Owners of full-size pickups with short beds need more room for loose gear, and many of them also carry a motorcycle. They want one product for both jobs: a truck bed extender that fences in the lowered tailgate on three sides, and that also serves as the ramp for loading the motorcycle. One person must carry it, change it from one use to the other by hand without tools, and store it against a garage wall.

It lives outdoors in rain, road salt and sun, and it should not scratch the truck's paint. The truck offers two tie-down eyes in the bed and a hitch below the tailgate. The product sells in the middle of the market, so cost matters, but it must last for years.

The maker is a medium-sized metalware firm. It cuts, presses, bends, machines, welds and coats steel and light alloys, moulds rubber and plastics, and buys castings, profiles, textiles and fasteners from the usual suppliers.

| Item | Target or limit |
|---|---|
| Motorcycle | 318 kg (700 lb), shared evenly by two wheels 1,400 mm apart, without lasting bend |
| Tyre | up to 130 mm wide, running up to 60 mm off the middle line |
| Tailgate height | 750 to 950 mm |
| Ramp slope | 28° at most |
| Lowered tailgate | up to 600 mm deep, opening 1,450 to 1,550 mm wide |
| Fence height | 320 mm or more |
| Clear gap in ramp or fence, or beside the fence | 170 mm at most |
| Stored size | 1,350 x 450 x 200 mm at most |
| Mass, with all that secures it | 12.5 kg at most |
| Yearly volume | 4,000 |

**Design reasoning**

**What the motorcycle does to a ramp**

The brief's 318 kg, shared evenly, is 1,560 N on each wheel.

A 950 mm tailgate and a 28° slope need more than 950 / sin 28° = 2,024 mm. I take about 2,230 mm, which gives 25° at 950 mm and between 19° and 20° at 750 mm.

With rail centres 326 mm apart, a wheel 60 mm off the middle puts 0.5 + 60/326 = 68.4% of its load on one rail. The cases for that rail are:

- One wheel at mid-span: 1,560 x 2.23 / 4 x 0.684 = 595 Nm.
- One wheel over a joint 547 mm from the ground, the other 1,400 mm higher: 515 Nm.
- One wheel on the last rung, the other behind it: 1.28 x 1,560 x 0.684 = 1,370 N on one tailgate support.

Beside a weld I allow 115 MPa in 6061-T6.

**One ramp that becomes three sides**

| Layout | Sized at the limits | Result |
|---|---|---|
| Two frames of 1,115 mm | two sides of the tailgate | third side open |
| Three equal frames of 745 mm | fence about 745 mm wide | about 400 mm open on each side of a 1,550 mm opening |
| Long centre, two short gates | fence 1,299 mm wide | 126 mm open on each side |

I take the third. The pivots are 1,152 mm apart. The gates reach 547 and 534 mm beyond them, 1,081 mm together, so they fold in side by side behind the centre.

**A joint that load closes**

With the pivot on the tread side, a wheel would open the joint and a latch would have to hold it. I put the pivot under the ramp and let the tops of the rails meet as stops, so weight keeps the ramp straight.

| Pivot, from the rail's top | Lever to the stops | Pull at 515 Nm |
|---|---|---|
| 50 mm, at the back face | 43.4 mm | 11.9 kN |
| 70 mm, 20 mm behind it | 63.4 mm | 8.1 kN |

The second also leaves room for a lug eye of 19.5 mm radius. Each lug turns in a fork of two 4 mm cheeks, with an M12 bolt in double shear: 8,100 / (2 x 84) = 48 MPa, even through the thread. Nylon washers keep the lug off the cheeks. They leave 30 - 23.6 - 5 = 1.4 mm of side play. A slotted nut is locked slack by a split pin, so the gate swings freely. All the bolts lie below the wheel's path.

Left free, the gates would drop when the ramp is lifted in the middle. At each joint a 6 mm detent pin, pushed by hand through both cheeks and the lug, holds the gate straight. The gate's weight loads it with about 6.6 Nm / 29.5 mm = 224 N. Its hole in the lug is 8 mm wide, so that the stops and not the pin bear the motorcycle. For the fence and for storage the pin is parked in a second pair of holes in the cheeks, clear of the lug. The stops still close as the ramp is unfolded, so a label on each outer cheek must warn to keep hands off them; it isn't in the model yet.

**Rails that guide the tyre**

Steel would be simple to weld, but 50 x 30 x 1.5 mm rails and 25 x 1.5 mm rungs weigh 13.4 kg before any hinge. In aluminium the rails weigh 6.2 kg and the rungs 2.4 kg.

A stock 50 x 30 x 3 mm aluminium tube has 5,700 mm³ of section modulus and would see 105 MPa. The product uses 4.3 m of rail, 17 km a year, which justifies our own die. The hollow D has 6,300 mm³ and sees 94 MPa. Its round nose stands 22 mm above the tread and guides the tyre. A lip locates the rungs, and a rib thickens the wall for the bumper screws.

The centre has eight rungs at 145 mm, the gates five each at 104 and 79 mm. The widest clear gap, 155 mm, is across each joint.

**Resting on the tailgate**

Two fingers bent down 19° lie nearly flat on a 750 mm tailgate. On a higher one they bear nearer the root. If the truck sinks on its springs, the tip alone may bear, 88 mm out. A 16 mm root would then see 1,370 x 88 / 1,067 mm³ = 113 MPa, which leaves no margin. The root is therefore 20 mm thick, with 1,667 mm³: it sees 72 MPa, and 108 MPa at 1.5 times the load. The thicker bar needs a bend of 80 mm radius, so the straight beyond it is only 62 mm long, which keeps the reach.

A cover on the straight alone would leave the bend and the rail's end cap bare, and either can touch the tailgate's edge if the ramp is pushed fully home. So each finger wears a moulded EPDM boot, with an apron that runs under the bend and down the end cap, where it is 4 mm thick. The finger tapers to 10 mm at its tip, which lets the boot slide on and its mould core draw.

**Pieces and how they are made**

| Piece | Material | Process | What it asks of the shape |
|---|---|---|---|
| 6 rails | 6061-T6 | extruded, sawn, milled, drilled | one section, corner radii, plain mitres |
| 18 rungs | 6061-T6 | extruded, sawn, drilled | square ends, shallow ribs |
| 4 lugs | 6061-T6 flat bar | sawn, milled, tumbled | relieved notch corner for the cutter |
| 8 cheeks, 16 caps | 6061-T6 | blanked, tumbled | flat, round corners; 4 mm cheeks, 3 mm caps |
| 2 fingers | 6061 flat bar | cropped, bent in T4, aged to T6, face milled, tumbled | one bend of 80 mm radius |
| 8 bumpers | EPDM | compression moulded over a washer | taper, cored recess |
| 2 boots | EPDM | compression moulded round a core | tapered bore, moulded 0.3 mm a side smaller than the finger so that it grips, room for the weld at the end cap |

Bought parts are the ISO 8678 bolts, nuts, split pins, detent pins, washers, tapping screws, labels (still to be drawn) and a 25 mm strap with cam buckle and hooks. The aluminium stays bare.

**Staying on the truck**

A driven wheel with a grip of 0.8 pushes the ramp away with 0.8 x 1,560 = 1.25 kN. The strap, rated 2.5 kN, ties the top rung to the hitch. As a fence, the U stands on its bumpers, which are 19 mm high and keep the bolt heads, 10 mm proud of the rails, and the tips of the detent pins, 12 mm proud, clear of the paint. The strap then runs round it to the bed's eyes.

**Order of assembly**

1. Weld eight rungs between the centre rails, then the lugs and stop caps.
2. Weld caps and cheeks to each loose gate rail, while the torch has room.
3. Weld each gate with a rod through both forks, then add the fingers.
4. Grease the nylon washers into their seats, slide the forks over the lugs, fit bolts, nuts and split pins, and park the detent pins.
5. Fit boots, bumpers and labels, check that all four stops bear and that the detent pins enter the lugs, and pack with the strap.

**Check against the brief**

| Target | Verdict |
|---|---|
| 318 kg | to be tested: the sums give 94 MPa in the rail, 96 MPa in the rung and 72 MPa in the finger, but the welds of lugs (estimated at 55 MPa), cheeks and fingers need a proof load |
| Tyre | met: 288 mm clear between the inner cheeks, 250 needed |
| Slope at 750 to 950 mm | met: 25° at most |
| Tailgate | met: 1,299 mm wide, sides 617 and 604 mm deep |
| Fence height | met: 375 mm on its bumpers |
| Gaps | met in ramp and fence: 155 mm at most. Open beside the fence: 126 mm if centred, but 251 mm if pushed to one side, so it needs a means to keep it within 44 mm of the middle |
| Stored size | met: about 1,200 x 385 x 142 mm |
| Mass | met: 11.2 kg with strap |
| Paint | met by the frames: the ramp meets the tailgate only through its boots, 2.5 mm thick and 4 mm at the end caps, and the fence stands 19 - 12 = 7 mm clear on its bumpers. Not by the strap: its bare hooks and buckle need sleeves |
| Salt and sun | to be tested, above all plated steel against bare aluminium |
| Years of use | not shown: weld fatigue and hinge wear must be worked out |
| One person, no tools | pins and buckle work by hand, but nothing yet holds the gates folded while it is carried: a catch or a turn of the strap must be worked out |
| Cost at 4,000 a year | not costed; 16,000 milled lugs are the first place to look |

Weak spots, of which the first three stay open:

- The bolt's thread reaches through the inner cheek and just into the lug, so both can wear there. It needs a longer plain shank.
- Neither use is safe without the strap, which can be left at home.
- With its detent pins left parked, the ramp folds if it is lifted in the middle. Its stops can then close on a hand as it is set down. They also close as it is unfolded, and nothing in the model guards against that. The stops need a guard, and the pins a device that shows or prevents their being left parked.
- The last 90 mm or so of the right side is closed only by the fingers.
- The fence does not enter the 1,270 mm openings of smaller pickups.

Like the unguarded stops, one missed need holds up the release, because someone could be hurt: the strap must stay with the ramp. A sewn loop on the top rung would keep it there, but the model that follows doesn't have it. Two things must be worked out and then tried in both uses: where the loop sits on the strap, so that the hooks reach the hitch as well as the bed's two eyes, and where the hank lies when the gates are folded.

design.py (build123d, millimetres) builds the pieces and their assembly, and ends with product, the parts list, where each made piece names the folder of its shop programs. Its other words: bodies: what moves as one, the first standing still; joins: how the copies of a body hold; joints: a tree, each at 0 in the pose drawn; holds_by: the pair that keeps a setting, or hand, or load; lifted: off the floor for this move; stops: copies that meet at the end of a range; order: each copy with the way it comes from, and how far; show: about six seconds of the product at work; set: formed after fitting; beside: lies by the product; yearly: how many are made in a year; spec: the ratings, loads, sizes and flows of such a product.

FILE: design.py
"""Folding aluminium ramp, standing on edge as a truck bed extender.

In each of the three frames x runs along the rails, y from their round nose to their
flat back, and z across the ramp. A gate's x is measured from its pivot.
"""
from math import acos, asin, atan, atan2, cos, degrees, hypot, radians, sin, tan

from build123d import *


WIDTH = 356

# Rail: a hollow D, with a lip that the rungs lie against
RAIL_T, RAIL_D, RAIL_R = 30, 50, 0.8
SIDE_WALL, NOSE_WALL, BACK_WALL = 3, 6, 4.5  # thickest where the ramp's bending loads it
SCREW_RIB_W, SCREW_RIB_H = 10, 2  # inside the outer wall, for the thread of the bumper screws
LIP_T, LIP_H = 3, 5
NOSE_R = RAIL_T / 2
DRAIN_D, DRAIN_Z, DRILL_DEPTH = 5, 8, 8  # drains come in pairs, one beside each side wall, so that a rail runs dry on either edge

# Rung: a square tube with four ribs on the tread
RUNG, RUNG_R = 25, 1
RUNG_WALL = 1.8
RIBS, RIB_W, RIB_H, RIB_PITCH = 4, 3, 0.4, 6.6
VENT_D, VENT_AT = 6, 18
RUNG_L = WIDTH - 2 * RAIL_T
RUNG_Y = RAIL_D - LIP_T - RUNG / 2

# Hinge: the noses of the rails meet STOP inboard of the pivot
PIVOT_X, PIVOT_Y, STOP = 576, 70, 23
PIVOT_HOLE = 12.5
CAP_T, CAP_R, SLANT_CAP_W = 3, 1.5, 28
LUG_T, LUG_R, LUG_TAIL, LUG_LAND = 25, 19.5, 96, 3  # wider than the rail's hollow, so that it seats on all three walls
LUG_SETBACK = 2  # room for the bead that joins its heel to the stop cap
LUG_RELIEF = 5.5  # the corner of its notch is cleared for a round cutter
THRUST_SEAT_D, THRUST_SEAT_H = 24.4, 0.7  # a shallow seat on each face keeps a thrust washer in place
CHEEK_T, CHEEK_R, CHEEK_L, CHEEK_APEX, CHEEK_TOE, CHEEK_CORNER = 4, 25, 92, 112, 10, 2

# Centre frame
CENTRE_RUNGS, CENTRE_PITCH, CENTRE_SLANT = 8, 145, 30
CENTRE_END = PIVOT_X - STOP - CAP_T
CENTRE_RUNG_X = [(i - (CENTRE_RUNGS - 1) / 2) * CENTRE_PITCH for i in range(CENTRE_RUNGS)]
CENTRE_BUMPER_X = [-385, -172, 172, 385]
CENTRE_DRAIN_X = [-435, 435]
CENTRE_RUN = (RAIL_D - NOSE_R) * tan(radians(CENTRE_SLANT))

# Gates: the left one ends on the ground, the right one on the tailgate
GATE_RUNGS, FIRST_RUNG, GATE_SLANT, LIP_START = 5, 111, 45, 98
GATE_START = CAP_T - STOP
GATE_RUN = (RAIL_D - NOSE_R) * tan(radians(GATE_SLANT))
SLANT_L = hypot(GATE_RUN, RAIL_D - NOSE_R) - CAP_T  # the cap ends flush with the back, clear of the lug
GROUND_END, GROUND_PITCH, GROUND_BUMPER_X = 544, 104, [207, 433]
GROUND_DRAIN_Y = 42  # the ground rails drain through their caps
TAIL_END, TAIL_PITCH, TAIL_BUMPER_X, TAIL_DRAIN_X = 444, 79, [190, 368], [405]

# Finger: flat bar, let into the nose of its rail. It tapers from a root that bears the load even when the tip alone rests on the deck
FINGER_W, FINGER_TIP_T, FINGER_ANGLE, FINGER_R = 25, 10, 19, 80
FINGER_T, FINGER_DEPTH = 20, 13  # at the root, and how deep it is let in
FINGER_LAP, FINGER_L = 50, 62
FINGER_SEAT = TAIL_END + CAP_T - FINGER_LAP
GROUND_TIP = [(GROUND_END, 0), (GROUND_END, RAIL_D)]
TAIL_TIP = [(FINGER_SEAT, 0), (FINGER_SEAT, FINGER_DEPTH), (TAIL_END, FINGER_DEPTH), (TAIL_END, RAIL_D)]
FINGER_TIP = Pos(0, FINGER_R) * Rot(0, 0, FINGER_ANGLE) * Pos(FINGER_L, FINGER_T / 2 - FINGER_R)  # on the underside
BOOT_WALL, BOOT_R = 2.5, 1.5
BOOT_PAD, BOOT_RELIEF = 4, 3  # thickness on the end cap, and room for the bead between cap and finger
BOOT_GRIP = 0.04  # a side, as drawn stretched; the mould's core is 0.3 a side smaller than the finger

# Bumper
BUMPER_D, BUMPER_TOP_D, BUMPER_H, BUMPER_RIM, BUMPER_R, BUMPER_Y = 29, 20, 19, 2, 2, 30
RECESS_D = 12
BUMPER_SEAT, SCREW_HOLE, PILOT_D = 7, 5.3, 3.8
INSERT_D, INSERT_T = 15, 1.2  # washer ISO 7093 M5, moulded in
SCREW_D, SCREW_L, SCREW_HEAD_D, SCREW_HEAD_H = 4.8, 16, 9.1, 4  # tapping screw ST4.8

# Pivot: cup head bolt ISO 8678 M12, washers ISO 7089, slotted nut DIN 935 and split pin ISO 1234; the nut is left slack of clamping
BOLT_D, BOLT_L, HEAD_D, HEAD_H, HEAD_RIM, BOLT_CHAMFER = 12, 60, 25, 6, 1, 1
BOLT_PITCH, THREAD_L = 1.75, 30
NECK, NECK_H, NECK_R, NECK_HOLE = 12.5, 3.5, 2, 13  # its short square neck is keyed in the outer cheek
WASHER_D, WASHER_BORE, WASHER_T = 24, 13, 2.5
NUT_AF, NUT_H, NUT_BODY, NUT_SLOT, NUT_CHAMFER = 18, 15, 10, 3.5, 2.1
PIN_HOLE, PIN_D, PIN_BEND_R, PIN_CURL_R, PIN_LEG = 3.2, 2.9, 2.5, 7, 20
PIN_FLARE, PIN_SPREAD, PIN_CURL = 50, 75, 180  # degrees: at the eye, and of the two legs
GRIP = RAIL_T + 2 * CHEEK_T
PIN_AT = GRIP + WASHER_T + NUT_BODY + 3

# Catch: a detent pin at each joint keeps the gate straight while the ramp is lifted. It is loose in the lug, so that the stops bear the motorcycle
CATCH_D, CATCH_L, CATCH_HEAD_D, CATCH_HEAD_H = 6, 46, 12, 5
CATCH_HOLE, CATCH_LUG_HOLE = 6.5, 8
CATCH, PARKED = (-14, -26), (50, -13)  # about the pivot; a parked pin clears the lug at every angle

# Tie-down strap that comes with the ramp, folded to a hank behind the centre frame
STRAP_W, STRAP_T, HANK_L, HANK_H, STRAP_TAIL, STRAP_Y = 25, 1.2, 500, 8, 30, 72
BUCKLE_L, BUCKLE_W, BUCKLE_H, BUCKLE_R = 45, 32, 18, 4
HOOK_D, HOOK_W, HOOK_L, HOOK_RETURN, HOOK_BEND_R = 6, 34, 60, 12, 4
LOOP_X, LOOP_Z = HANK_L / 2 + STRAP_TAIL, HOOK_D / 2 + STRAP_T


def d_outline(side_wall=0, nose_wall=0, back_wall=0):
    """The outline of a rail without its lip or, inside the walls, of its hollow; x is the depth from the nose."""
    with BuildSketch(mode=Mode.PRIVATE) as outline:
        with BuildLine():
            r, back = NOSE_R - side_wall, RAIL_D - back_wall
            Polyline((nose_wall + r, r), (back, r), (back, -r), (nose_wall + r, -r))
            ThreePointArc((nose_wall + r, -r), (nose_wall, 0), (nose_wall + r, r))
        make_face()
    return outline.sketch


def rail_section(side):
    """side: 1 if the lip points up (a lower rail), -1 if it points down."""
    with BuildSketch(mode=Mode.PRIVATE) as section:
        add(d_outline())
        with Locations((RAIL_D - LIP_T / 2, side * (RAIL_T + LIP_H) / 2)):
            Rectangle(LIP_T, LIP_H)
        add(d_outline(SIDE_WALL, NOSE_WALL, BACK_WALL), mode=Mode.SUBTRACT)
        with Locations((BUMPER_Y, side * (SIDE_WALL + SCREW_RIB_H / 2 - NOSE_R))):
            Rectangle(SCREW_RIB_W, SCREW_RIB_H)
        fillet([v for v in section.vertices() if v.X > NOSE_R + NOSE_WALL and abs(side * v.Y - NOSE_R) > 1], RAIL_R)
    return section.sketch


def rail(side, plan, drain_xs, bumper_xs, lip_start=None):
    """A length of the rail section, cut to the plan outline and drilled."""
    start, end = min(x for x, y in plan), max(x for x, y in plan)
    with BuildPart() as part:
        with BuildSketch(Plane.YZ.offset(start)):
            add(rail_section(side))
        extrude(amount=end - start)
        with BuildSketch():
            Polygon(*plan, align=None)
        extrude(amount=RAIL_T, both=True, mode=Mode.INTERSECT)
        if lip_start:  # the lip makes way for the inner cheek
            with Locations(((start + lip_start) / 2, RAIL_D, side * (NOSE_R + LIP_H))):
                Box(lip_start - start, 3 * LIP_T, 2 * LIP_H, mode=Mode.SUBTRACT)
        for x in drain_xs:
            with Locations([Plane((x, RAIL_D, z), z_dir=(0, 1, 0)) for z in (-DRAIN_Z, DRAIN_Z)]):
                Hole(DRAIN_D / 2, DRILL_DEPTH)
        for x in bumper_xs:
            with Locations(Plane((x, BUMPER_Y, -side * NOSE_R), z_dir=(0, 0, -side))):
                Hole(PILOT_D / 2, DRILL_DEPTH)
    return part.part


def centre_rail(side, bumper_xs=()):
    half = [(CENTRE_END, 0), (CENTRE_END, NOSE_R), (CENTRE_END - CENTRE_RUN, RAIL_D)]
    return rail(side, half + [(-x, y) for x, y in reversed(half)], CENTRE_DRAIN_X, bumper_xs)


def gate_rail(side, tip, bumper_xs=(), drain_xs=()):
    plan = [(GATE_START + GATE_RUN, RAIL_D), (GATE_START, NOSE_R), (GATE_START, 0), *tip]
    return rail(side, plan, drain_xs, bumper_xs, LIP_START)


def make_upper_centre_rail():
    return centre_rail(-1, CENTRE_BUMPER_X)


def make_lower_centre_rail():
    return centre_rail(1)


def make_upper_tailgate_rail():
    return gate_rail(-1, TAIL_TIP, TAIL_BUMPER_X, TAIL_DRAIN_X)


def make_lower_tailgate_rail():
    return gate_rail(1, TAIL_TIP, drain_xs=TAIL_DRAIN_X)


def make_upper_ground_rail():
    """The left gate is turned over, so its rails are of the other hand."""
    return gate_rail(1, GROUND_TIP, GROUND_BUMPER_X)


def make_lower_ground_rail():
    return gate_rail(-1, GROUND_TIP)


def rung_section():
    with BuildSketch(mode=Mode.PRIVATE) as rib:
        with BuildLine():
            crown = ThreePointArc((-RIB_W / 2, 0), (0, -RIB_H), (RIB_W / 2, 0))
            Line(crown @ 1, crown @ 0)
        make_face()
    with BuildSketch(mode=Mode.PRIVATE) as section:
        RectangleRounded(RUNG, RUNG, RUNG_R)
        with Locations((0, -RUNG / 2)), GridLocations(RIB_PITCH, 0, RIBS, 1):
            add(rib.sketch)
        RectangleRounded(RUNG - 2 * RUNG_WALL, RUNG - 2 * RUNG_WALL, RUNG_R, mode=Mode.SUBTRACT)
    return section.sketch


def make_rung():
    with BuildPart() as part:
        with BuildSketch():
            add(rung_section())
        extrude(amount=RUNG_L / 2, both=True)
        with Locations(Plane((-RUNG / 2, 0, 0), x_dir=(0, 0, 1), z_dir=(-1, 0, 0))):
            with GridLocations(RUNG_L - 2 * VENT_AT, 0, 2, 1):
                Hole(VENT_D / 2, 2 * RUNG_WALL)
    return part.part


def lug_outline(relief=LUG_RELIEF):
    """About the pivot: a round eye, and a notch that takes the slanted end of the centre rail."""
    slant = Vector(0, 1).rotate(Axis.Z, CENTRE_SLANT)
    heel = Vector(-STOP - CAP_T, NOSE_R - PIVOT_Y) + slant * LUG_SETBACK
    tail = Vector(-LUG_TAIL, RAIL_D - PIVOT_Y)
    corner, tip = Vector(-STOP - CAP_T - CENTRE_RUN, tail.Y), tail + (0, LUG_LAND)
    front, back = (Vector(LUG_R, 0).rotate(Axis.Z, degrees(atan2(p.Y, p.X) + way * acos(LUG_R / p.length)))
                   for p, way in ((heel, 1), (tip, -1)))
    with BuildSketch(mode=Mode.PRIVATE) as outline:
        with BuildLine():
            Polyline(back, tip, tail, corner - (relief, 0))
            if relief:
                ThreePointArc(corner - (relief, 0), corner, corner - slant * relief)
            Polyline(corner - slant * relief, heel, front)
            ThreePointArc(front, (LUG_R, 0), back)
        make_face()
    return outline.sketch


def make_lug():
    with BuildPart() as part:
        with BuildSketch():
            add(lug_outline())
        extrude(amount=LUG_T / 2, both=True)
        with Locations(Plane.XY.offset(LUG_T / 2), (-Plane.XY).offset(LUG_T / 2)):
            CounterBoreHole(PIVOT_HOLE / 2, THRUST_SEAT_D / 2, THRUST_SEAT_H)
        with Locations(CATCH):
            Hole(CATCH_LUG_HOLE / 2)
    return part.part


def cheek(square):
    """About the pivot. square: the hole takes the bolt's square neck."""
    back = RAIL_D - PIVOT_Y
    with BuildPart() as part:
        with BuildSketch() as plate:
            Polygon((-STOP, NOSE_R - PIVOT_Y), (CHEEK_TOE - STOP, NOSE_R - PIVOT_Y), (CHEEK_L, back - CHEEK_TOE),
                    (CHEEK_L, back), (-STOP, CHEEK_APEX - PIVOT_Y), align=None)
            fillet(plate.vertices().sort_by(Axis.Y)[:-1], CHEEK_CORNER)
            fillet(plate.vertices().sort_by(Axis.Y)[-1], CHEEK_R)
            if square:
                RectangleRounded(NECK_HOLE, NECK_HOLE, NECK_R, mode=Mode.SUBTRACT)
            else:
                Circle(PIVOT_HOLE / 2, mode=Mode.SUBTRACT)
            with Locations(CATCH, PARKED):
                Circle(CATCH_HOLE / 2, mode=Mode.SUBTRACT)
        extrude(amount=CHEEK_T)
    return part.part


def make_outer_cheek():
    return cheek(square=True)


def make_inner_cheek():
    return cheek(square=False)


def end_cap(near, far):
    """Closes a rail between two depths from its nose."""
    with BuildPart(mode=Mode.PRIVATE) as part:
        with BuildSketch() as plate:
            add(d_outline())
            with Locations(((near + far) / 2, 0)):
                Rectangle(far - near, 2 * RAIL_T, mode=Mode.INTERSECT)
            fillet([v for v in plate.vertices() if v.X > 1 and round(v.X) in (near, far)], CAP_R)
        extrude(amount=CAP_T)
    return part.part


def make_stop_cap():
    return end_cap(0, NOSE_R)


def make_ground_cap():
    with BuildPart() as part:
        add(end_cap(0, RAIL_D))
        with Locations((GROUND_DRAIN_Y, -DRAIN_Z), (GROUND_DRAIN_Y, DRAIN_Z)):
            Hole(DRAIN_D / 2)
    return part.part


def make_tailgate_cap():
    return end_cap(FINGER_DEPTH, RAIL_D)


def make_slant_cap():
    with BuildPart() as part:
        with BuildSketch():
            RectangleRounded(SLANT_L, SLANT_CAP_W, CAP_R)
        extrude(amount=CAP_T)
    return part.part


def make_finger():
    """The origin is where the bend starts, in the middle of the bar."""
    with BuildPart() as part:
        with BuildLine() as path:
            Line((-FINGER_LAP, 0), (0, 0))
            bend = JernArc((0, 0), (1, 0), FINGER_R, FINGER_ANGLE)
            PolarLine(bend @ 1, FINGER_L, FINGER_ANGLE)
        with BuildSketch(Plane.YZ.offset(-FINGER_LAP)):
            Rectangle(FINGER_T, FINGER_W)
        sweep(path=path.wire())
        with BuildSketch(Plane(FINGER_TIP)):
            Polygon((-FINGER_L, -FINGER_T), (0, -FINGER_T), (0, -FINGER_TIP_T), align=None)
        extrude(amount=FINGER_W, both=True, mode=Mode.SUBTRACT)
    return part.part


def make_finger_boot():
    """As stretched over the finger; the origin is under the finger's tip. Its apron runs under the bend and down the end cap."""
    under, back, bend = FINGER_T / 2, RAIL_D - FINGER_DEPTH + FINGER_T / 2, radians(FINGER_ANGLE)
    bend_end = [(r * sin(bend), FINGER_R - r * cos(bend)) for r in (FINGER_R, FINGER_R - under - BOOT_WALL)]
    with BuildPart() as part:
        with BuildSketch():
            Polygon((-FINGER_L, BOOT_WALL), (-FINGER_L, -FINGER_T - BOOT_WALL), (BOOT_WALL, -FINGER_TIP_T - BOOT_WALL),
                    (BOOT_WALL, BOOT_WALL), align=None)
        extrude(amount=FINGER_W / 2 + BOOT_WALL, both=True)
        fillet(part.edges().filter_by(lambda e: e.center().X > 1 - FINGER_L), BOOT_R)
        with BuildSketch():
            Polygon((-FINGER_L, -BOOT_GRIP), (-FINGER_L, BOOT_GRIP - FINGER_T), (0, BOOT_GRIP - FINGER_TIP_T), (0, -BOOT_GRIP), align=None)
        extrude(amount=FINGER_W / 2 - BOOT_GRIP, both=True, mode=Mode.SUBTRACT)
        with BuildSketch(Plane(FINGER_TIP.inverse())):  # the apron, drawn from where the bend starts
            Polygon((0, under + BOOT_RELIEF), (BOOT_RELIEF, under), *bend_end, (BOOT_PAD, under + BOOT_WALL),
                    (BOOT_PAD, back), (0, back), align=None)
            with Locations((0, FINGER_R)):
                Circle(FINGER_R - under + BOOT_GRIP, mode=Mode.INTERSECT)
        extrude(amount=FINGER_W / 2 + BOOT_WALL, both=True)
    return part.part


def make_bumper():
    """The screw bears on the moulded-in washer, whose top is at z = 0."""
    base, top = -BUMPER_SEAT, BUMPER_H - BUMPER_SEAT
    with BuildPart() as part:
        with BuildSketch(Plane.XZ) as half:
            Polygon((SCREW_HOLE / 2, base), (BUMPER_D / 2, base), (BUMPER_D / 2, base + BUMPER_RIM), (BUMPER_TOP_D / 2, top),
                    (RECESS_D / 2, top), (RECESS_D / 2, 0), (INSERT_D / 2, 0),
                    (INSERT_D / 2, -INSERT_T), (SCREW_HOLE / 2, -INSERT_T), align=None)
            fillet(half.vertices().group_by(Axis.Y)[-1].sort_by(Axis.X)[-1], BUMPER_R)
        revolve(axis=Axis.Z)
    return part.part


def make_pivot_bolt():
    """The head bears on z = 0."""
    with BuildPart() as part:
        with BuildSketch(Plane.XZ):
            with BuildLine():
                Polyline((0, HEAD_H), (0, -BOLT_L), (BOLT_D / 2 - BOLT_CHAMFER, -BOLT_L), (BOLT_D / 2, BOLT_CHAMFER - BOLT_L),
                         (BOLT_D / 2, 0), (HEAD_D / 2, 0), (HEAD_D / 2, HEAD_RIM))
                TangentArc((0, HEAD_H), (HEAD_D / 2, HEAD_RIM), tangent=(1, 0))
            make_face()
        revolve(axis=Axis.Z)
        with BuildSketch():
            RectangleRounded(NECK, NECK, NECK_R)
        extrude(amount=-NECK_H)
        with Locations(Plane((0, 0, -PIN_AT), z_dir=(1, 0, 0))):
            Hole(PIN_HOLE / 2)
    return part.part


def washer(outside, bore, thickness):
    with BuildPart() as part:
        with BuildSketch():
            Circle(outside / 2)
            Circle(bore / 2, mode=Mode.SUBTRACT)
        extrude(amount=thickness)
    return part.part


def make_slotted_nut():
    with BuildPart() as part:
        with BuildSketch():
            RegularPolygon(NUT_AF / 2, 6, major_radius=False, rotation=30)
        extrude(amount=NUT_H)
        with BuildSketch(Plane.XZ) as blank:
            Rectangle(NUT_AF / 2 + 2, NUT_H, align=Align.MIN)
            chamfer(blank.vertices().group_by(Axis.X)[-1], NUT_CHAMFER)
        revolve(axis=Axis.Z, mode=Mode.INTERSECT)
        with Locations((0, 0, NUT_BODY)), PolarLocations(0, 3, angular_range=180):
            Box(2 * NUT_AF, NUT_SLOT, NUT_H, align=(Align.CENTER, Align.CENTER, Align.MIN), mode=Mode.SUBTRACT)
        Hole(BOLT_D / 2)
    return part.part


def make_split_pin():
    """Half-round wire: the eye lies toward +x, one leg is bent aside and the other curled round the nut."""
    out, gap = NUT_AF / 2 - 0.5, 0.05
    with BuildPart() as part:
        with BuildLine() as path:
            shank = Line((-out, gap), (out, gap))
            flare = JernArc(shank @ 1, (1, 0), PIN_BEND_R, PIN_FLARE)
            mirror(about=Plane.XZ)
            eye = flare @ 1
            TangentArc(eye, (eye.X, -eye.Y), tangent=flare % 1)
            aside = JernArc((-out, gap), (-1, 0), PIN_BEND_R, -PIN_SPREAD)
            PolarLine(aside @ 1, PIN_LEG, direction=aside % 1)
            JernArc((-out, -gap), (-1, 0), PIN_CURL_R, PIN_CURL)
        with BuildSketch(Plane(aside @ 1 + (aside % 1) * PIN_LEG, x_dir=(0, 0, 1), z_dir=aside % 1)):
            Circle(PIN_D / 2 - gap)
            Rectangle(PIN_D, PIN_D, align=(Align.CENTER, Align.MAX), mode=Mode.SUBTRACT)
        sweep(path=path.wire())
    return part.part


def make_catch_pin():
    """The head bears on z = 0; the pull ring and the sprung ball are left undrawn."""
    with BuildPart() as part:
        with BuildSketch():
            Circle(CATCH_HEAD_D / 2)
        extrude(amount=CATCH_HEAD_H)
        with BuildSketch():
            Circle(CATCH_D / 2)
        extrude(amount=-CATCH_L)
    return part.part


def make_bumper_screw():
    with BuildPart() as part:
        with BuildSketch(Plane.XZ) as half:
            Polygon((0, -SCREW_L), (0.5, -SCREW_L), (SCREW_D / 2, 0.8 * SCREW_D - SCREW_L), (SCREW_D / 2, 0),
                    (SCREW_HEAD_D / 2, 0), (SCREW_HEAD_D / 2, SCREW_HEAD_H), (0, SCREW_HEAD_H), align=None)
            fillet(half.vertices().group_by(Axis.Y)[-1].sort_by(Axis.X)[-1], SCREW_HEAD_H / 2)
        revolve(axis=Axis.Z)
        with BuildSketch(Plane.XY.offset(SCREW_HEAD_H)):  # cross recess
            Rectangle(SCREW_D, 1)
            Rectangle(1, SCREW_D)
        extrude(amount=-SCREW_HEAD_H / 2, mode=Mode.SUBTRACT)
    return part.part


def make_strap():
    """The webbing: a hank, and two ends with sewn loops."""
    with BuildPart() as part:
        with BuildSketch(Plane.XZ):
            SlotOverall(HANK_L, HANK_H, align=(Align.CENTER, Align.MIN))
            Rectangle(2 * LOOP_X, STRAP_T, align=(Align.CENTER, Align.MIN))
            with Locations((-LOOP_X, LOOP_Z), (LOOP_X, LOOP_Z)):
                Circle(LOOP_Z)
                Circle(HOOK_D / 2, mode=Mode.SUBTRACT)
        extrude(amount=STRAP_W / 2, both=True)
    return part.part

def make_strap_buckle():
    with BuildPart() as part:
        with BuildSketch(Plane.XZ):
            RectangleRounded(BUCKLE_L, BUCKLE_H, BUCKLE_R, align=(Align.CENTER, Align.MIN))
        extrude(amount=BUCKLE_W / 2, both=True)
        Box(BUCKLE_L, STRAP_W, 2 * HANK_H, mode=Mode.SUBTRACT)
    return part.part


def make_strap_hook():
    """The bar that lies in the webbing's loop runs along y."""
    half = HOOK_W / 2
    with BuildPart() as part:
        with BuildLine() as path:
            FilletPolyline((HOOK_RETURN, -half), (0, -half), (0, half), (HOOK_L, half), radius=HOOK_BEND_R)
            bow = JernArc((HOOK_L, half), (1, 0), half, -180)
            PolarLine(bow @ 1, HOOK_RETURN, 180)
        with BuildSketch(Plane((HOOK_RETURN, -half, 0), z_dir=(1, 0, 0))):
            Circle(HOOK_D / 2)
        sweep(path=path.wire())
    return part.part


# The frames, each with z = 0 in the middle of the ramp.
# On a floor the U leans back by a degree: it stands on the lower bolt heads and the tip of the ground rail
OVER = Rot(0, 180, 0)
LEAN = -degrees(asin((HEAD_H + CHEEK_T) / (GROUND_END + CAP_T)))
CENTRE = Pos(0, PIVOT_Y) * Rot(LEAN, 0, 0) * Pos(0, -PIVOT_Y, HEAD_H + CHEEK_T + WIDTH / 2)
SWUNG = Pos(PIVOT_X, PIVOT_Y) * Rot(0, 0, 90) * Pos(0, -PIVOT_Y)
LEFT, RIGHT = CENTRE * OVER * SWUNG, CENTRE * SWUNG
UP, DOWN = Pos(0, 0, (WIDTH - RAIL_T) / 2), Pos(0, 0, (RAIL_T - WIDTH) / 2)

# The four hinges, in the order upper left, lower left, upper right, lower right
GATE_RAILS = [LEFT * DOWN, LEFT * UP, RIGHT * UP, RIGHT * DOWN]
CENTRE_ENDS = [CENTRE * OVER * DOWN, CENTRE * OVER * UP, CENTRE * UP, CENTRE * DOWN]
OUTWARD = [-1, 1, 1, -1]
BOLTS = [CENTRE * Pos(x * PIVOT_X, PIVOT_Y) * turn * Pos(0, 0, WIDTH / 2 + CHEEK_T)
         for x in (-1, 1) for turn in (Rot(0, 0, -90), Rot(180, 0, 0))]
NUTS = [bolt * Pos(0, 0, -GRIP - WASHER_T) * Rot(180, 0, 0) for bolt in BOLTS]
THRUST_Z = LUG_T / 2 - THRUST_SEAT_H
# Parked in the two upper forks, with the heads inside the frame
CATCH_PINS = [GATE_RAILS[i] * Pos(PARKED[0], PIVOT_Y + PARKED[1], -OUTWARD[i] * (RAIL_T / 2 + CHEEK_T)) * Rot(90 + 90 * OUTWARD[i], 0, 0)
              for i in (0, 2)]

ACROSS = Plane.YZ.location
SLANT = Pos(GATE_START, NOSE_R) * Rot(0, 0, GATE_SLANT) * Pos(SLANT_L / 2, 0) * Rot(-90, 0, 0)
FINGER = Pos(FINGER_SEAT + FINGER_LAP, FINGER_DEPTH - FINGER_T / 2)
BOOT = FINGER * FINGER_TIP
BUMPERS = ([CENTRE * Pos(x, BUMPER_Y, WIDTH / 2 + BUMPER_SEAT) for x in CENTRE_BUMPER_X]
           + [LEFT * Pos(x, BUMPER_Y, -WIDTH / 2 - BUMPER_SEAT) * OVER for x in GROUND_BUMPER_X]
           + [RIGHT * Pos(x, BUMPER_Y, WIDTH / 2 + BUMPER_SEAT) for x in TAIL_BUMPER_X])

if __name__ == "__main__":
    rung, lug, outer_cheek, inner_cheek = make_rung(), make_lug(), make_outer_cheek(), make_inner_cheek()

    stop_cap, slant_cap, ground_cap, tailgate_cap = make_stop_cap(), make_slant_cap(), make_ground_cap(), make_tailgate_cap()
    finger, boot, bumper, screw = make_finger(), make_finger_boot(), make_bumper(), make_bumper_screw()
    bolt, nut, pin = make_pivot_bolt(), make_slotted_nut(), make_split_pin()
    ring, insert = washer(WASHER_D, WASHER_BORE, WASHER_T), washer(INSERT_D, SCREW_HOLE, INSERT_T)
    assembly = Compound(children=[
        CENTRE * UP * make_upper_centre_rail(),  # Upper centre rail-1
        CENTRE * DOWN * make_lower_centre_rail(),  # Lower centre rail-1
        GATE_RAILS[0] * make_upper_ground_rail(),  # Upper ground rail-1
        GATE_RAILS[1] * make_lower_ground_rail(),  # Lower ground rail-1
        GATE_RAILS[2] * make_upper_tailgate_rail(),  # Upper tailgate rail-1
        GATE_RAILS[3] * make_lower_tailgate_rail(),  # Lower tailgate rail-1
        *[CENTRE * Pos(x, RUNG_Y) * rung for x in CENTRE_RUNG_X],  # Rung
        *[LEFT * Pos(FIRST_RUNG + i * GROUND_PITCH, RUNG_Y) * OVER * rung for i in range(GATE_RUNGS)],  # Rung
        *[RIGHT * Pos(FIRST_RUNG + i * TAIL_PITCH, RUNG_Y) * rung for i in range(GATE_RUNGS)],  # Rung
        *[at * Pos(PIVOT_X, PIVOT_Y) * lug for at in CENTRE_ENDS],  # Lug
        *[at * Pos(-STOP, 0) * ACROSS * stop_cap for at in GATE_RAILS],  # Stop cap
        *[at * Pos(CENTRE_END, 0) * ACROSS * stop_cap for at in CENTRE_ENDS],  # Stop cap
        *[at * SLANT * slant_cap for at in GATE_RAILS],  # Slant cap
        *[at * Pos(GROUND_END, 0) * ACROSS * ground_cap for at in GATE_RAILS[:2]],  # Ground cap
        *[at * Pos(TAIL_END, 0) * ACROSS * tailgate_cap for at in GATE_RAILS[2:]],  # Tailgate cap
        *[at * Pos(0, PIVOT_Y, (out * (RAIL_T + CHEEK_T) - CHEEK_T) / 2) * outer_cheek for at, out in zip(GATE_RAILS, OUTWARD)],  # Outer cheek
        *[at * Pos(0, PIVOT_Y, (-out * (RAIL_T + CHEEK_T) - CHEEK_T) / 2) * inner_cheek for at, out in zip(GATE_RAILS, OUTWARD)],  # Inner cheek
        *[at * FINGER * finger for at in GATE_RAILS[2:]],  # Finger
        *[at * BOOT * boot for at in GATE_RAILS[2:]],  # Finger boot
        *[at * bolt for at in BOLTS],  # Pivot bolt
        *[at * Pos(PIVOT_X, PIVOT_Y, z) * ring for at in CENTRE_ENDS for z in (THRUST_Z, -THRUST_Z - WASHER_T)],  # Thrust washer
        *[at * Pos(0, 0, -WASHER_T) * ring for at in NUTS],  # Washer
        *[at * nut for at in NUTS],  # Slotted nut
        *[at * Pos(0, 0, PIN_AT - GRIP - WASHER_T) * pin for at in NUTS],  # Split pin
        *[at * make_catch_pin() for at in CATCH_PINS],  # Catch pin
        *[at * bumper for at in BUMPERS],  # Bumper
        *[at * Pos(0, 0, -INSERT_T) * insert for at in BUMPERS],  # Bumper washer
        *[at * screw for at in BUMPERS],  # Bumper screw
        Pos(0, STRAP_Y) * make_strap(),  # Strap-1
        Pos(0, STRAP_Y) * make_strap_buckle(),  # Strap buckle-1
        *[Pos(0, STRAP_Y) * Rot(0, 0, turn) * Pos(LOOP_X, 0, LOOP_Z) * make_strap_hook() for turn in (0, 180)],  # Strap hook
    ])


def copies(piece, *numbers):
    return [f"{piece}-{n}" for n in numbers]


def aluminium(*names):
    return {name: {"folder": name.lower().replace(" ", "_"), "material": "aluminium 6061-T6", "finish": "aluminium"} for name in names}


RAILS = ["Upper ground rail-1", "Lower ground rail-1", "Upper tailgate rail-1", "Lower tailgate rail-1"]
CENTRE_RAILS = ["Upper centre rail-1", "Lower centre rail-1"]
RUNG_SETS = [copies("Rung", *range(first + 1, first + count + 1)) for first, count in
             ((0, CENTRE_RUNGS), (CENTRE_RUNGS, GATE_RUNGS), (CENTRE_RUNGS + GATE_RUNGS, GATE_RUNGS))]
LADDERS = list(zip((CENTRE_RAILS, RAILS[:2], RAILS[2:]), RUNG_SETS))
GATE_PLATES = ["Stop cap", "Slant cap", "Outer cheek", "Inner cheek"]
PIVOT_SET = ["Pivot bolt", "Washer", "Slotted nut", "Split pin"]
BUMPER_SET = ["Bumper", "Bumper washer", "Bumper screw"]
GROUND_FOLD, TAIL_FOLD = (90 + 2 * degrees(atan((PIVOT_Y - RAIL_D) / (end + CAP_T))) for end in (GROUND_END, TAIL_END + BOOT_PAD))


def gate_copies(ladder, hinges, bumpers):
    rails, rungs = LADDERS[ladder]
    return (rails + rungs + [c for piece in GATE_PLATES + PIVOT_SET for c in copies(piece, *hinges)]
            + [c for piece in BUMPER_SET for c in copies(piece, *bumpers)])


def leaning(way):
    return list(Vector(way).rotate(Axis.X, LEAN))


def put(names, way, travel=40):
    return {"put": names, "from": leaning(way), "travel": travel}


def ladder_steps(ladder, upper, lower):
    return [{"put": [lower]}, put(LADDERS[ladder][1], [0, 0, 1]), put([upper], [0, 0, 1])]


def fork_steps(n, out, tip_cap):
    """Caps and cheeks are welded to the loose rail, while the torch has room."""
    return {"group": f"fork {n}", "steps": [
        {"put": [RAILS[n - 1]]}, put([f"Slant cap-{n}"], [0, -1, 0]), put([f"Stop cap-{n}"], [0, -1, 0]), put([tip_cap], [0, 1, 0]),
        put([f"Outer cheek-{n}"], [0, 0, out]), put([f"Inner cheek-{n}"], [0, 0, -out])]}


def gate_steps(ladder, upper, lower, tip_cap):
    """A rod through both forks keeps them in line while the rungs are welded."""
    return [fork_steps(upper, 1, f"{tip_cap}-1"), fork_steps(lower, -1, f"{tip_cap}-2"),
            *ladder_steps(ladder, f"@fork {upper}", f"@fork {lower}")]


def pivot_steps(hinges, out):
    return [put(copies("Pivot bolt", *hinges), [0, 0, out], 70), put(copies("Washer", *hinges), [0, 0, -out]),
            put(copies("Slotted nut", *hinges), [0, 0, -out]),
            put(copies("Split pin", *hinges), [0, -1, 0] if out > 0 else [1, 0, 0])]


WHEEL = 1560  # newtons: half of the rated 318 kg
HINGE_PULL = 5900
EIGHT = range(1, len(BUMPERS) + 1)
TIE_DOWN = "tie-down strap 25 mm x 4 m with cam buckle and two hooks, lashing capacity 250 daN"
STRAP_SET = ["Strap-1", "Strap buckle-1", "Strap hook-1", "Strap hook-2"]
product = {
    "name": "Folding ramp and truck bed extender",
    "yearly": 4000,
    "pieces": {
        **aluminium(*[r[:-2] for r in CENTRE_RAILS + RAILS], "Rung", "Lug", *GATE_PLATES, "Ground cap", "Tailgate cap", "Finger"),
        "Finger boot": {"folder": "finger_boot", "material": "rubber EPDM", "finish": "black rubber"},
        "Bumper": {"folder": "bumper", "material": "rubber EPDM", "finish": "black rubber"},
        "Pivot bolt": {"bought": "cup head square neck bolt ISO 8678 M12 x 60, class 8.8, with split pin hole",
                       "material": "steel", "finish": "zinc steel", "grams": 62,
                       "threads": [{"male": True, "d": BOLT_D, "pitch": BOLT_PITCH, "from": [0, 0, THREAD_L - BOLT_L], "to": [0, 0, -BOLT_L]}]},
        "Thrust washer": {"bought": "NYLON M12"},  # keeps the lug from galling on the cheeks
        "Washer": {"bought": "ISO7089 M12"},
        "Slotted nut": {"bought": "slotted nut DIN 935 M12", "material": "steel", "finish": "zinc steel", "grams": 18,
                        "threads": [{"male": False, "d": BOLT_D, "pitch": BOLT_PITCH, "from": [0, 0, 0], "to": [0, 0, NUT_H]}]},
        "Split pin": {"bought": "split pin ISO 1234 3.2 x 40", "material": "steel", "finish": "zinc steel", "grams": 2, "set": True},
        "Catch pin": {"bought": "detent pin 6 x 40 with sprung ball and pull ring", "material": "steel", "finish": "zinc steel", "grams": 16},
        "Bumper washer": {"bought": "washer ISO 7093 M5", "material": "steel", "finish": "zinc steel", "grams": 1.5},
        "Bumper screw": {"bought": "TAPPING 4.8x16"},
        "Strap": {"bought": TIE_DOWN, "material": "polyester webbing", "finish": "black fabric", "grams": 100},
        "Strap buckle": {"bought": TIE_DOWN, "material": "zinc", "finish": "zinc steel", "grams": 60},
        "Strap hook": {"bought": TIE_DOWN, "material": "steel", "finish": "zinc steel", "grams": 35},
    },
    "bodies": {
        "centre": CENTRE_RAILS,
        "left gate": gate_copies(1, (1, 2), (5, 6)) + copies("Ground cap", 1, 2) + copies("Catch pin", 1),
        "right gate": (gate_copies(2, (3, 4), (7, 8)) + copies("Catch pin", 2)
                       + [f"{piece}-{n}" for piece in ("Tailgate cap", "Finger", "Finger boot") for n in (1, 2)]),
    },
    # Pulsed MIG, 3 mm legs, 2.5 along lugs and fingers. Rungs are welded at front and back only, and slant caps at their
    # two ends only, so that the cheeks lie flat. Stop caps are dressed flat. The beads are left undrawn
    "joins": [
        *[[rung, rail, "weld"] for rails, rungs in LADDERS for rail in rails for rung in rungs],
        *[[f"{plate}-{n}", rail, "weld"] for n, rail in enumerate(RAILS, 1) for plate in GATE_PLATES],
        *[[piece, rail, "weld"] for n, rail in enumerate(2 * CENTRE_RAILS, 1) for piece in (f"Lug-{n}", f"Stop cap-{n + 4}")],
        *[[f"Ground cap-{n}", rail, "weld"] for n, rail in enumerate(RAILS[:2], 1)],
        *[[f"{piece}-{n}", rail, "weld"] for n, rail in enumerate(RAILS[2:], 1) for piece in ("Tailgate cap", "Finger")],
        *[[f"Finger-{n}", f"Tailgate cap-{n}", "weld"] for n in (1, 2)],
        *[[f"Finger boot-{n}", f"Finger-{n}", "press"] for n in (1, 2)],
        *[[f"Catch pin-{n}", f"Inner cheek-{2 * n - 1}", "press"] for n in (1, 2)],  # held by its sprung ball
        *[[f"Bumper-{n}", f"Bumper washer-{n}", "overmould"] for n in EIGHT],
    ],
    # -90 is the straight ramp, 0 the extender, the far end is folded for storage. It is lifted to be unfolded or folded.
    # The gates swing freely while the catch pins are parked. As a ramp, its weight keeps them on their stops, and the strap ties the top rung to the truck's hitch.
    # As an extender, the strap runs round the U, takes a turn round the last rung of each gate, and hooks into the bed's two eyes.
    "joints": [
        {"name": "left", "type": "hinge", "on": "centre", "moves": "left gate", "at": [-PIVOT_X, PIVOT_Y, 0], "axis": leaning([0, 0, -1]),
         "range": [-90, GROUND_FOLD], "holds_by": "hand", "lifted": True},
        {"name": "right", "type": "hinge", "on": "centre", "moves": "right gate", "at": [PIVOT_X, PIVOT_Y, 0], "axis": leaning([0, 0, 1]),
         "range": [-90, TAIL_FOLD], "holds_by": "hand", "lifted": True},
    ],
    "stops": [
        *[{"joint": "left", "at": -90, "between": copies("Stop cap", n, n + 4)} for n in (1, 2)],
        *[{"joint": "right", "at": -90, "between": copies("Stop cap", n, n + 4)} for n in (3, 4)],
        *[{"joint": "left", "at": GROUND_FOLD, "between": [f"Ground cap-{n}", rail]} for n, rail in enumerate(CENTRE_RAILS, 1)],
        *[{"joint": "right", "at": TAIL_FOLD, "between": [f"Finger boot-{n}", rail]} for n, rail in enumerate(CENTRE_RAILS, 1)],
    ],
    "order": [
        *ladder_steps(0, *CENTRE_RAILS),
        put(copies("Lug", 1, 2, 3, 4), [0, 1, 0], 80),
        put(copies("Stop cap", 5, 6, 7, 8), [0, -1, 0]),
        {"group": "left gate", "steps": gate_steps(1, 1, 2, "Ground cap")},
        {"group": "right gate", "steps": gate_steps(2, 3, 4, "Tailgate cap") + [put(copies("Finger", 1, 2), [1, 0, 0])]},
        put(copies("Thrust washer", 2, 4, 5, 7), [0, 0, 1]),
        put(copies("Thrust washer", 1, 3, 6, 8), [0, 0, -1]),  # stuck in their seats with grease
        put(["@left gate"], [-1, 1, 0], 80),
        put(["@right gate"], [1, 1, 0], 80),
        *pivot_steps((1, 3), 1),
        *pivot_steps((2, 4), -1),
        put(copies("Catch pin", 1, 2), [0, 0, -1], 60),
        put(copies("Finger boot", 1, 2), [-sin(radians(FINGER_ANGLE)), cos(radians(FINGER_ANGLE)), 0], 80),
        *[step for n in EIGHT for step in (  # the rubber is moulded round its washer, not put on it
            {"group": f"bumper {n}", "steps": [{"put": [f"Bumper washer-{n}"]}, put([f"Bumper-{n}"], [0, 0, 1])]},
            put([f"@bumper {n}"], [0, 0, 1]))],
        put(copies("Bumper screw", *EIGHT), [0, 0, 1]),
        {"put": STRAP_SET, "from": [0, 1, 0], "travel": 40},
    ],
    "beside": STRAP_SET,
    "spec": {
        "size": [1299, 623, 386],
        "grams": 11200,  # with the strap
        # In use the pull on a lug or cheek is balanced by the push on the stop of the same rail, and no rung carries it.
        "loads": [{"on": "Finger-1", "newtons": 0.88 * WHEEL, "way": [1, 0, 0], "at": list((GATE_RAILS[2] * BOOT).position)},  # on its very tip
                  {"on": "Lug-3", "newtons": HINGE_PULL, "way": [1, 0, 0], "at": list((CENTRE_ENDS[2] * Pos(PIVOT_X, PIVOT_Y)).position)},
                  {"on": "Outer cheek-3", "newtons": HINGE_PULL / 2, "way": leaning([0, -1, 0]), "at": list(BOLTS[2].position)},
                  {"on": "Stop cap-3", "newtons": HINGE_PULL, "way": leaning([0, 1, 0])},
                  {"on": "Ground cap-1", "newtons": 0.7 * WHEEL, "way": [-1, 0, 0]},
                  {"on": "Rung-4", "newtons": WHEEL, "way": leaning([0, 1, 0])},
                  {"on": "Rung-11", "newtons": WHEEL, "way": [1, 0, 0]},
                  {"on": "Rung-16", "newtons": WHEEL, "way": [-1, 0, 0]}],
    },
    "show": [
        {"move": {"left": -90, "right": -90}, "seconds": 1.8},
        {"move": {"left": 0, "right": 0}, "seconds": 1.4},
        {"move": {"left": 90, "right": 90}, "seconds": 1.4},
        {"move": {"left": 0, "right": 0}, "seconds": 1.4},
    ],
}
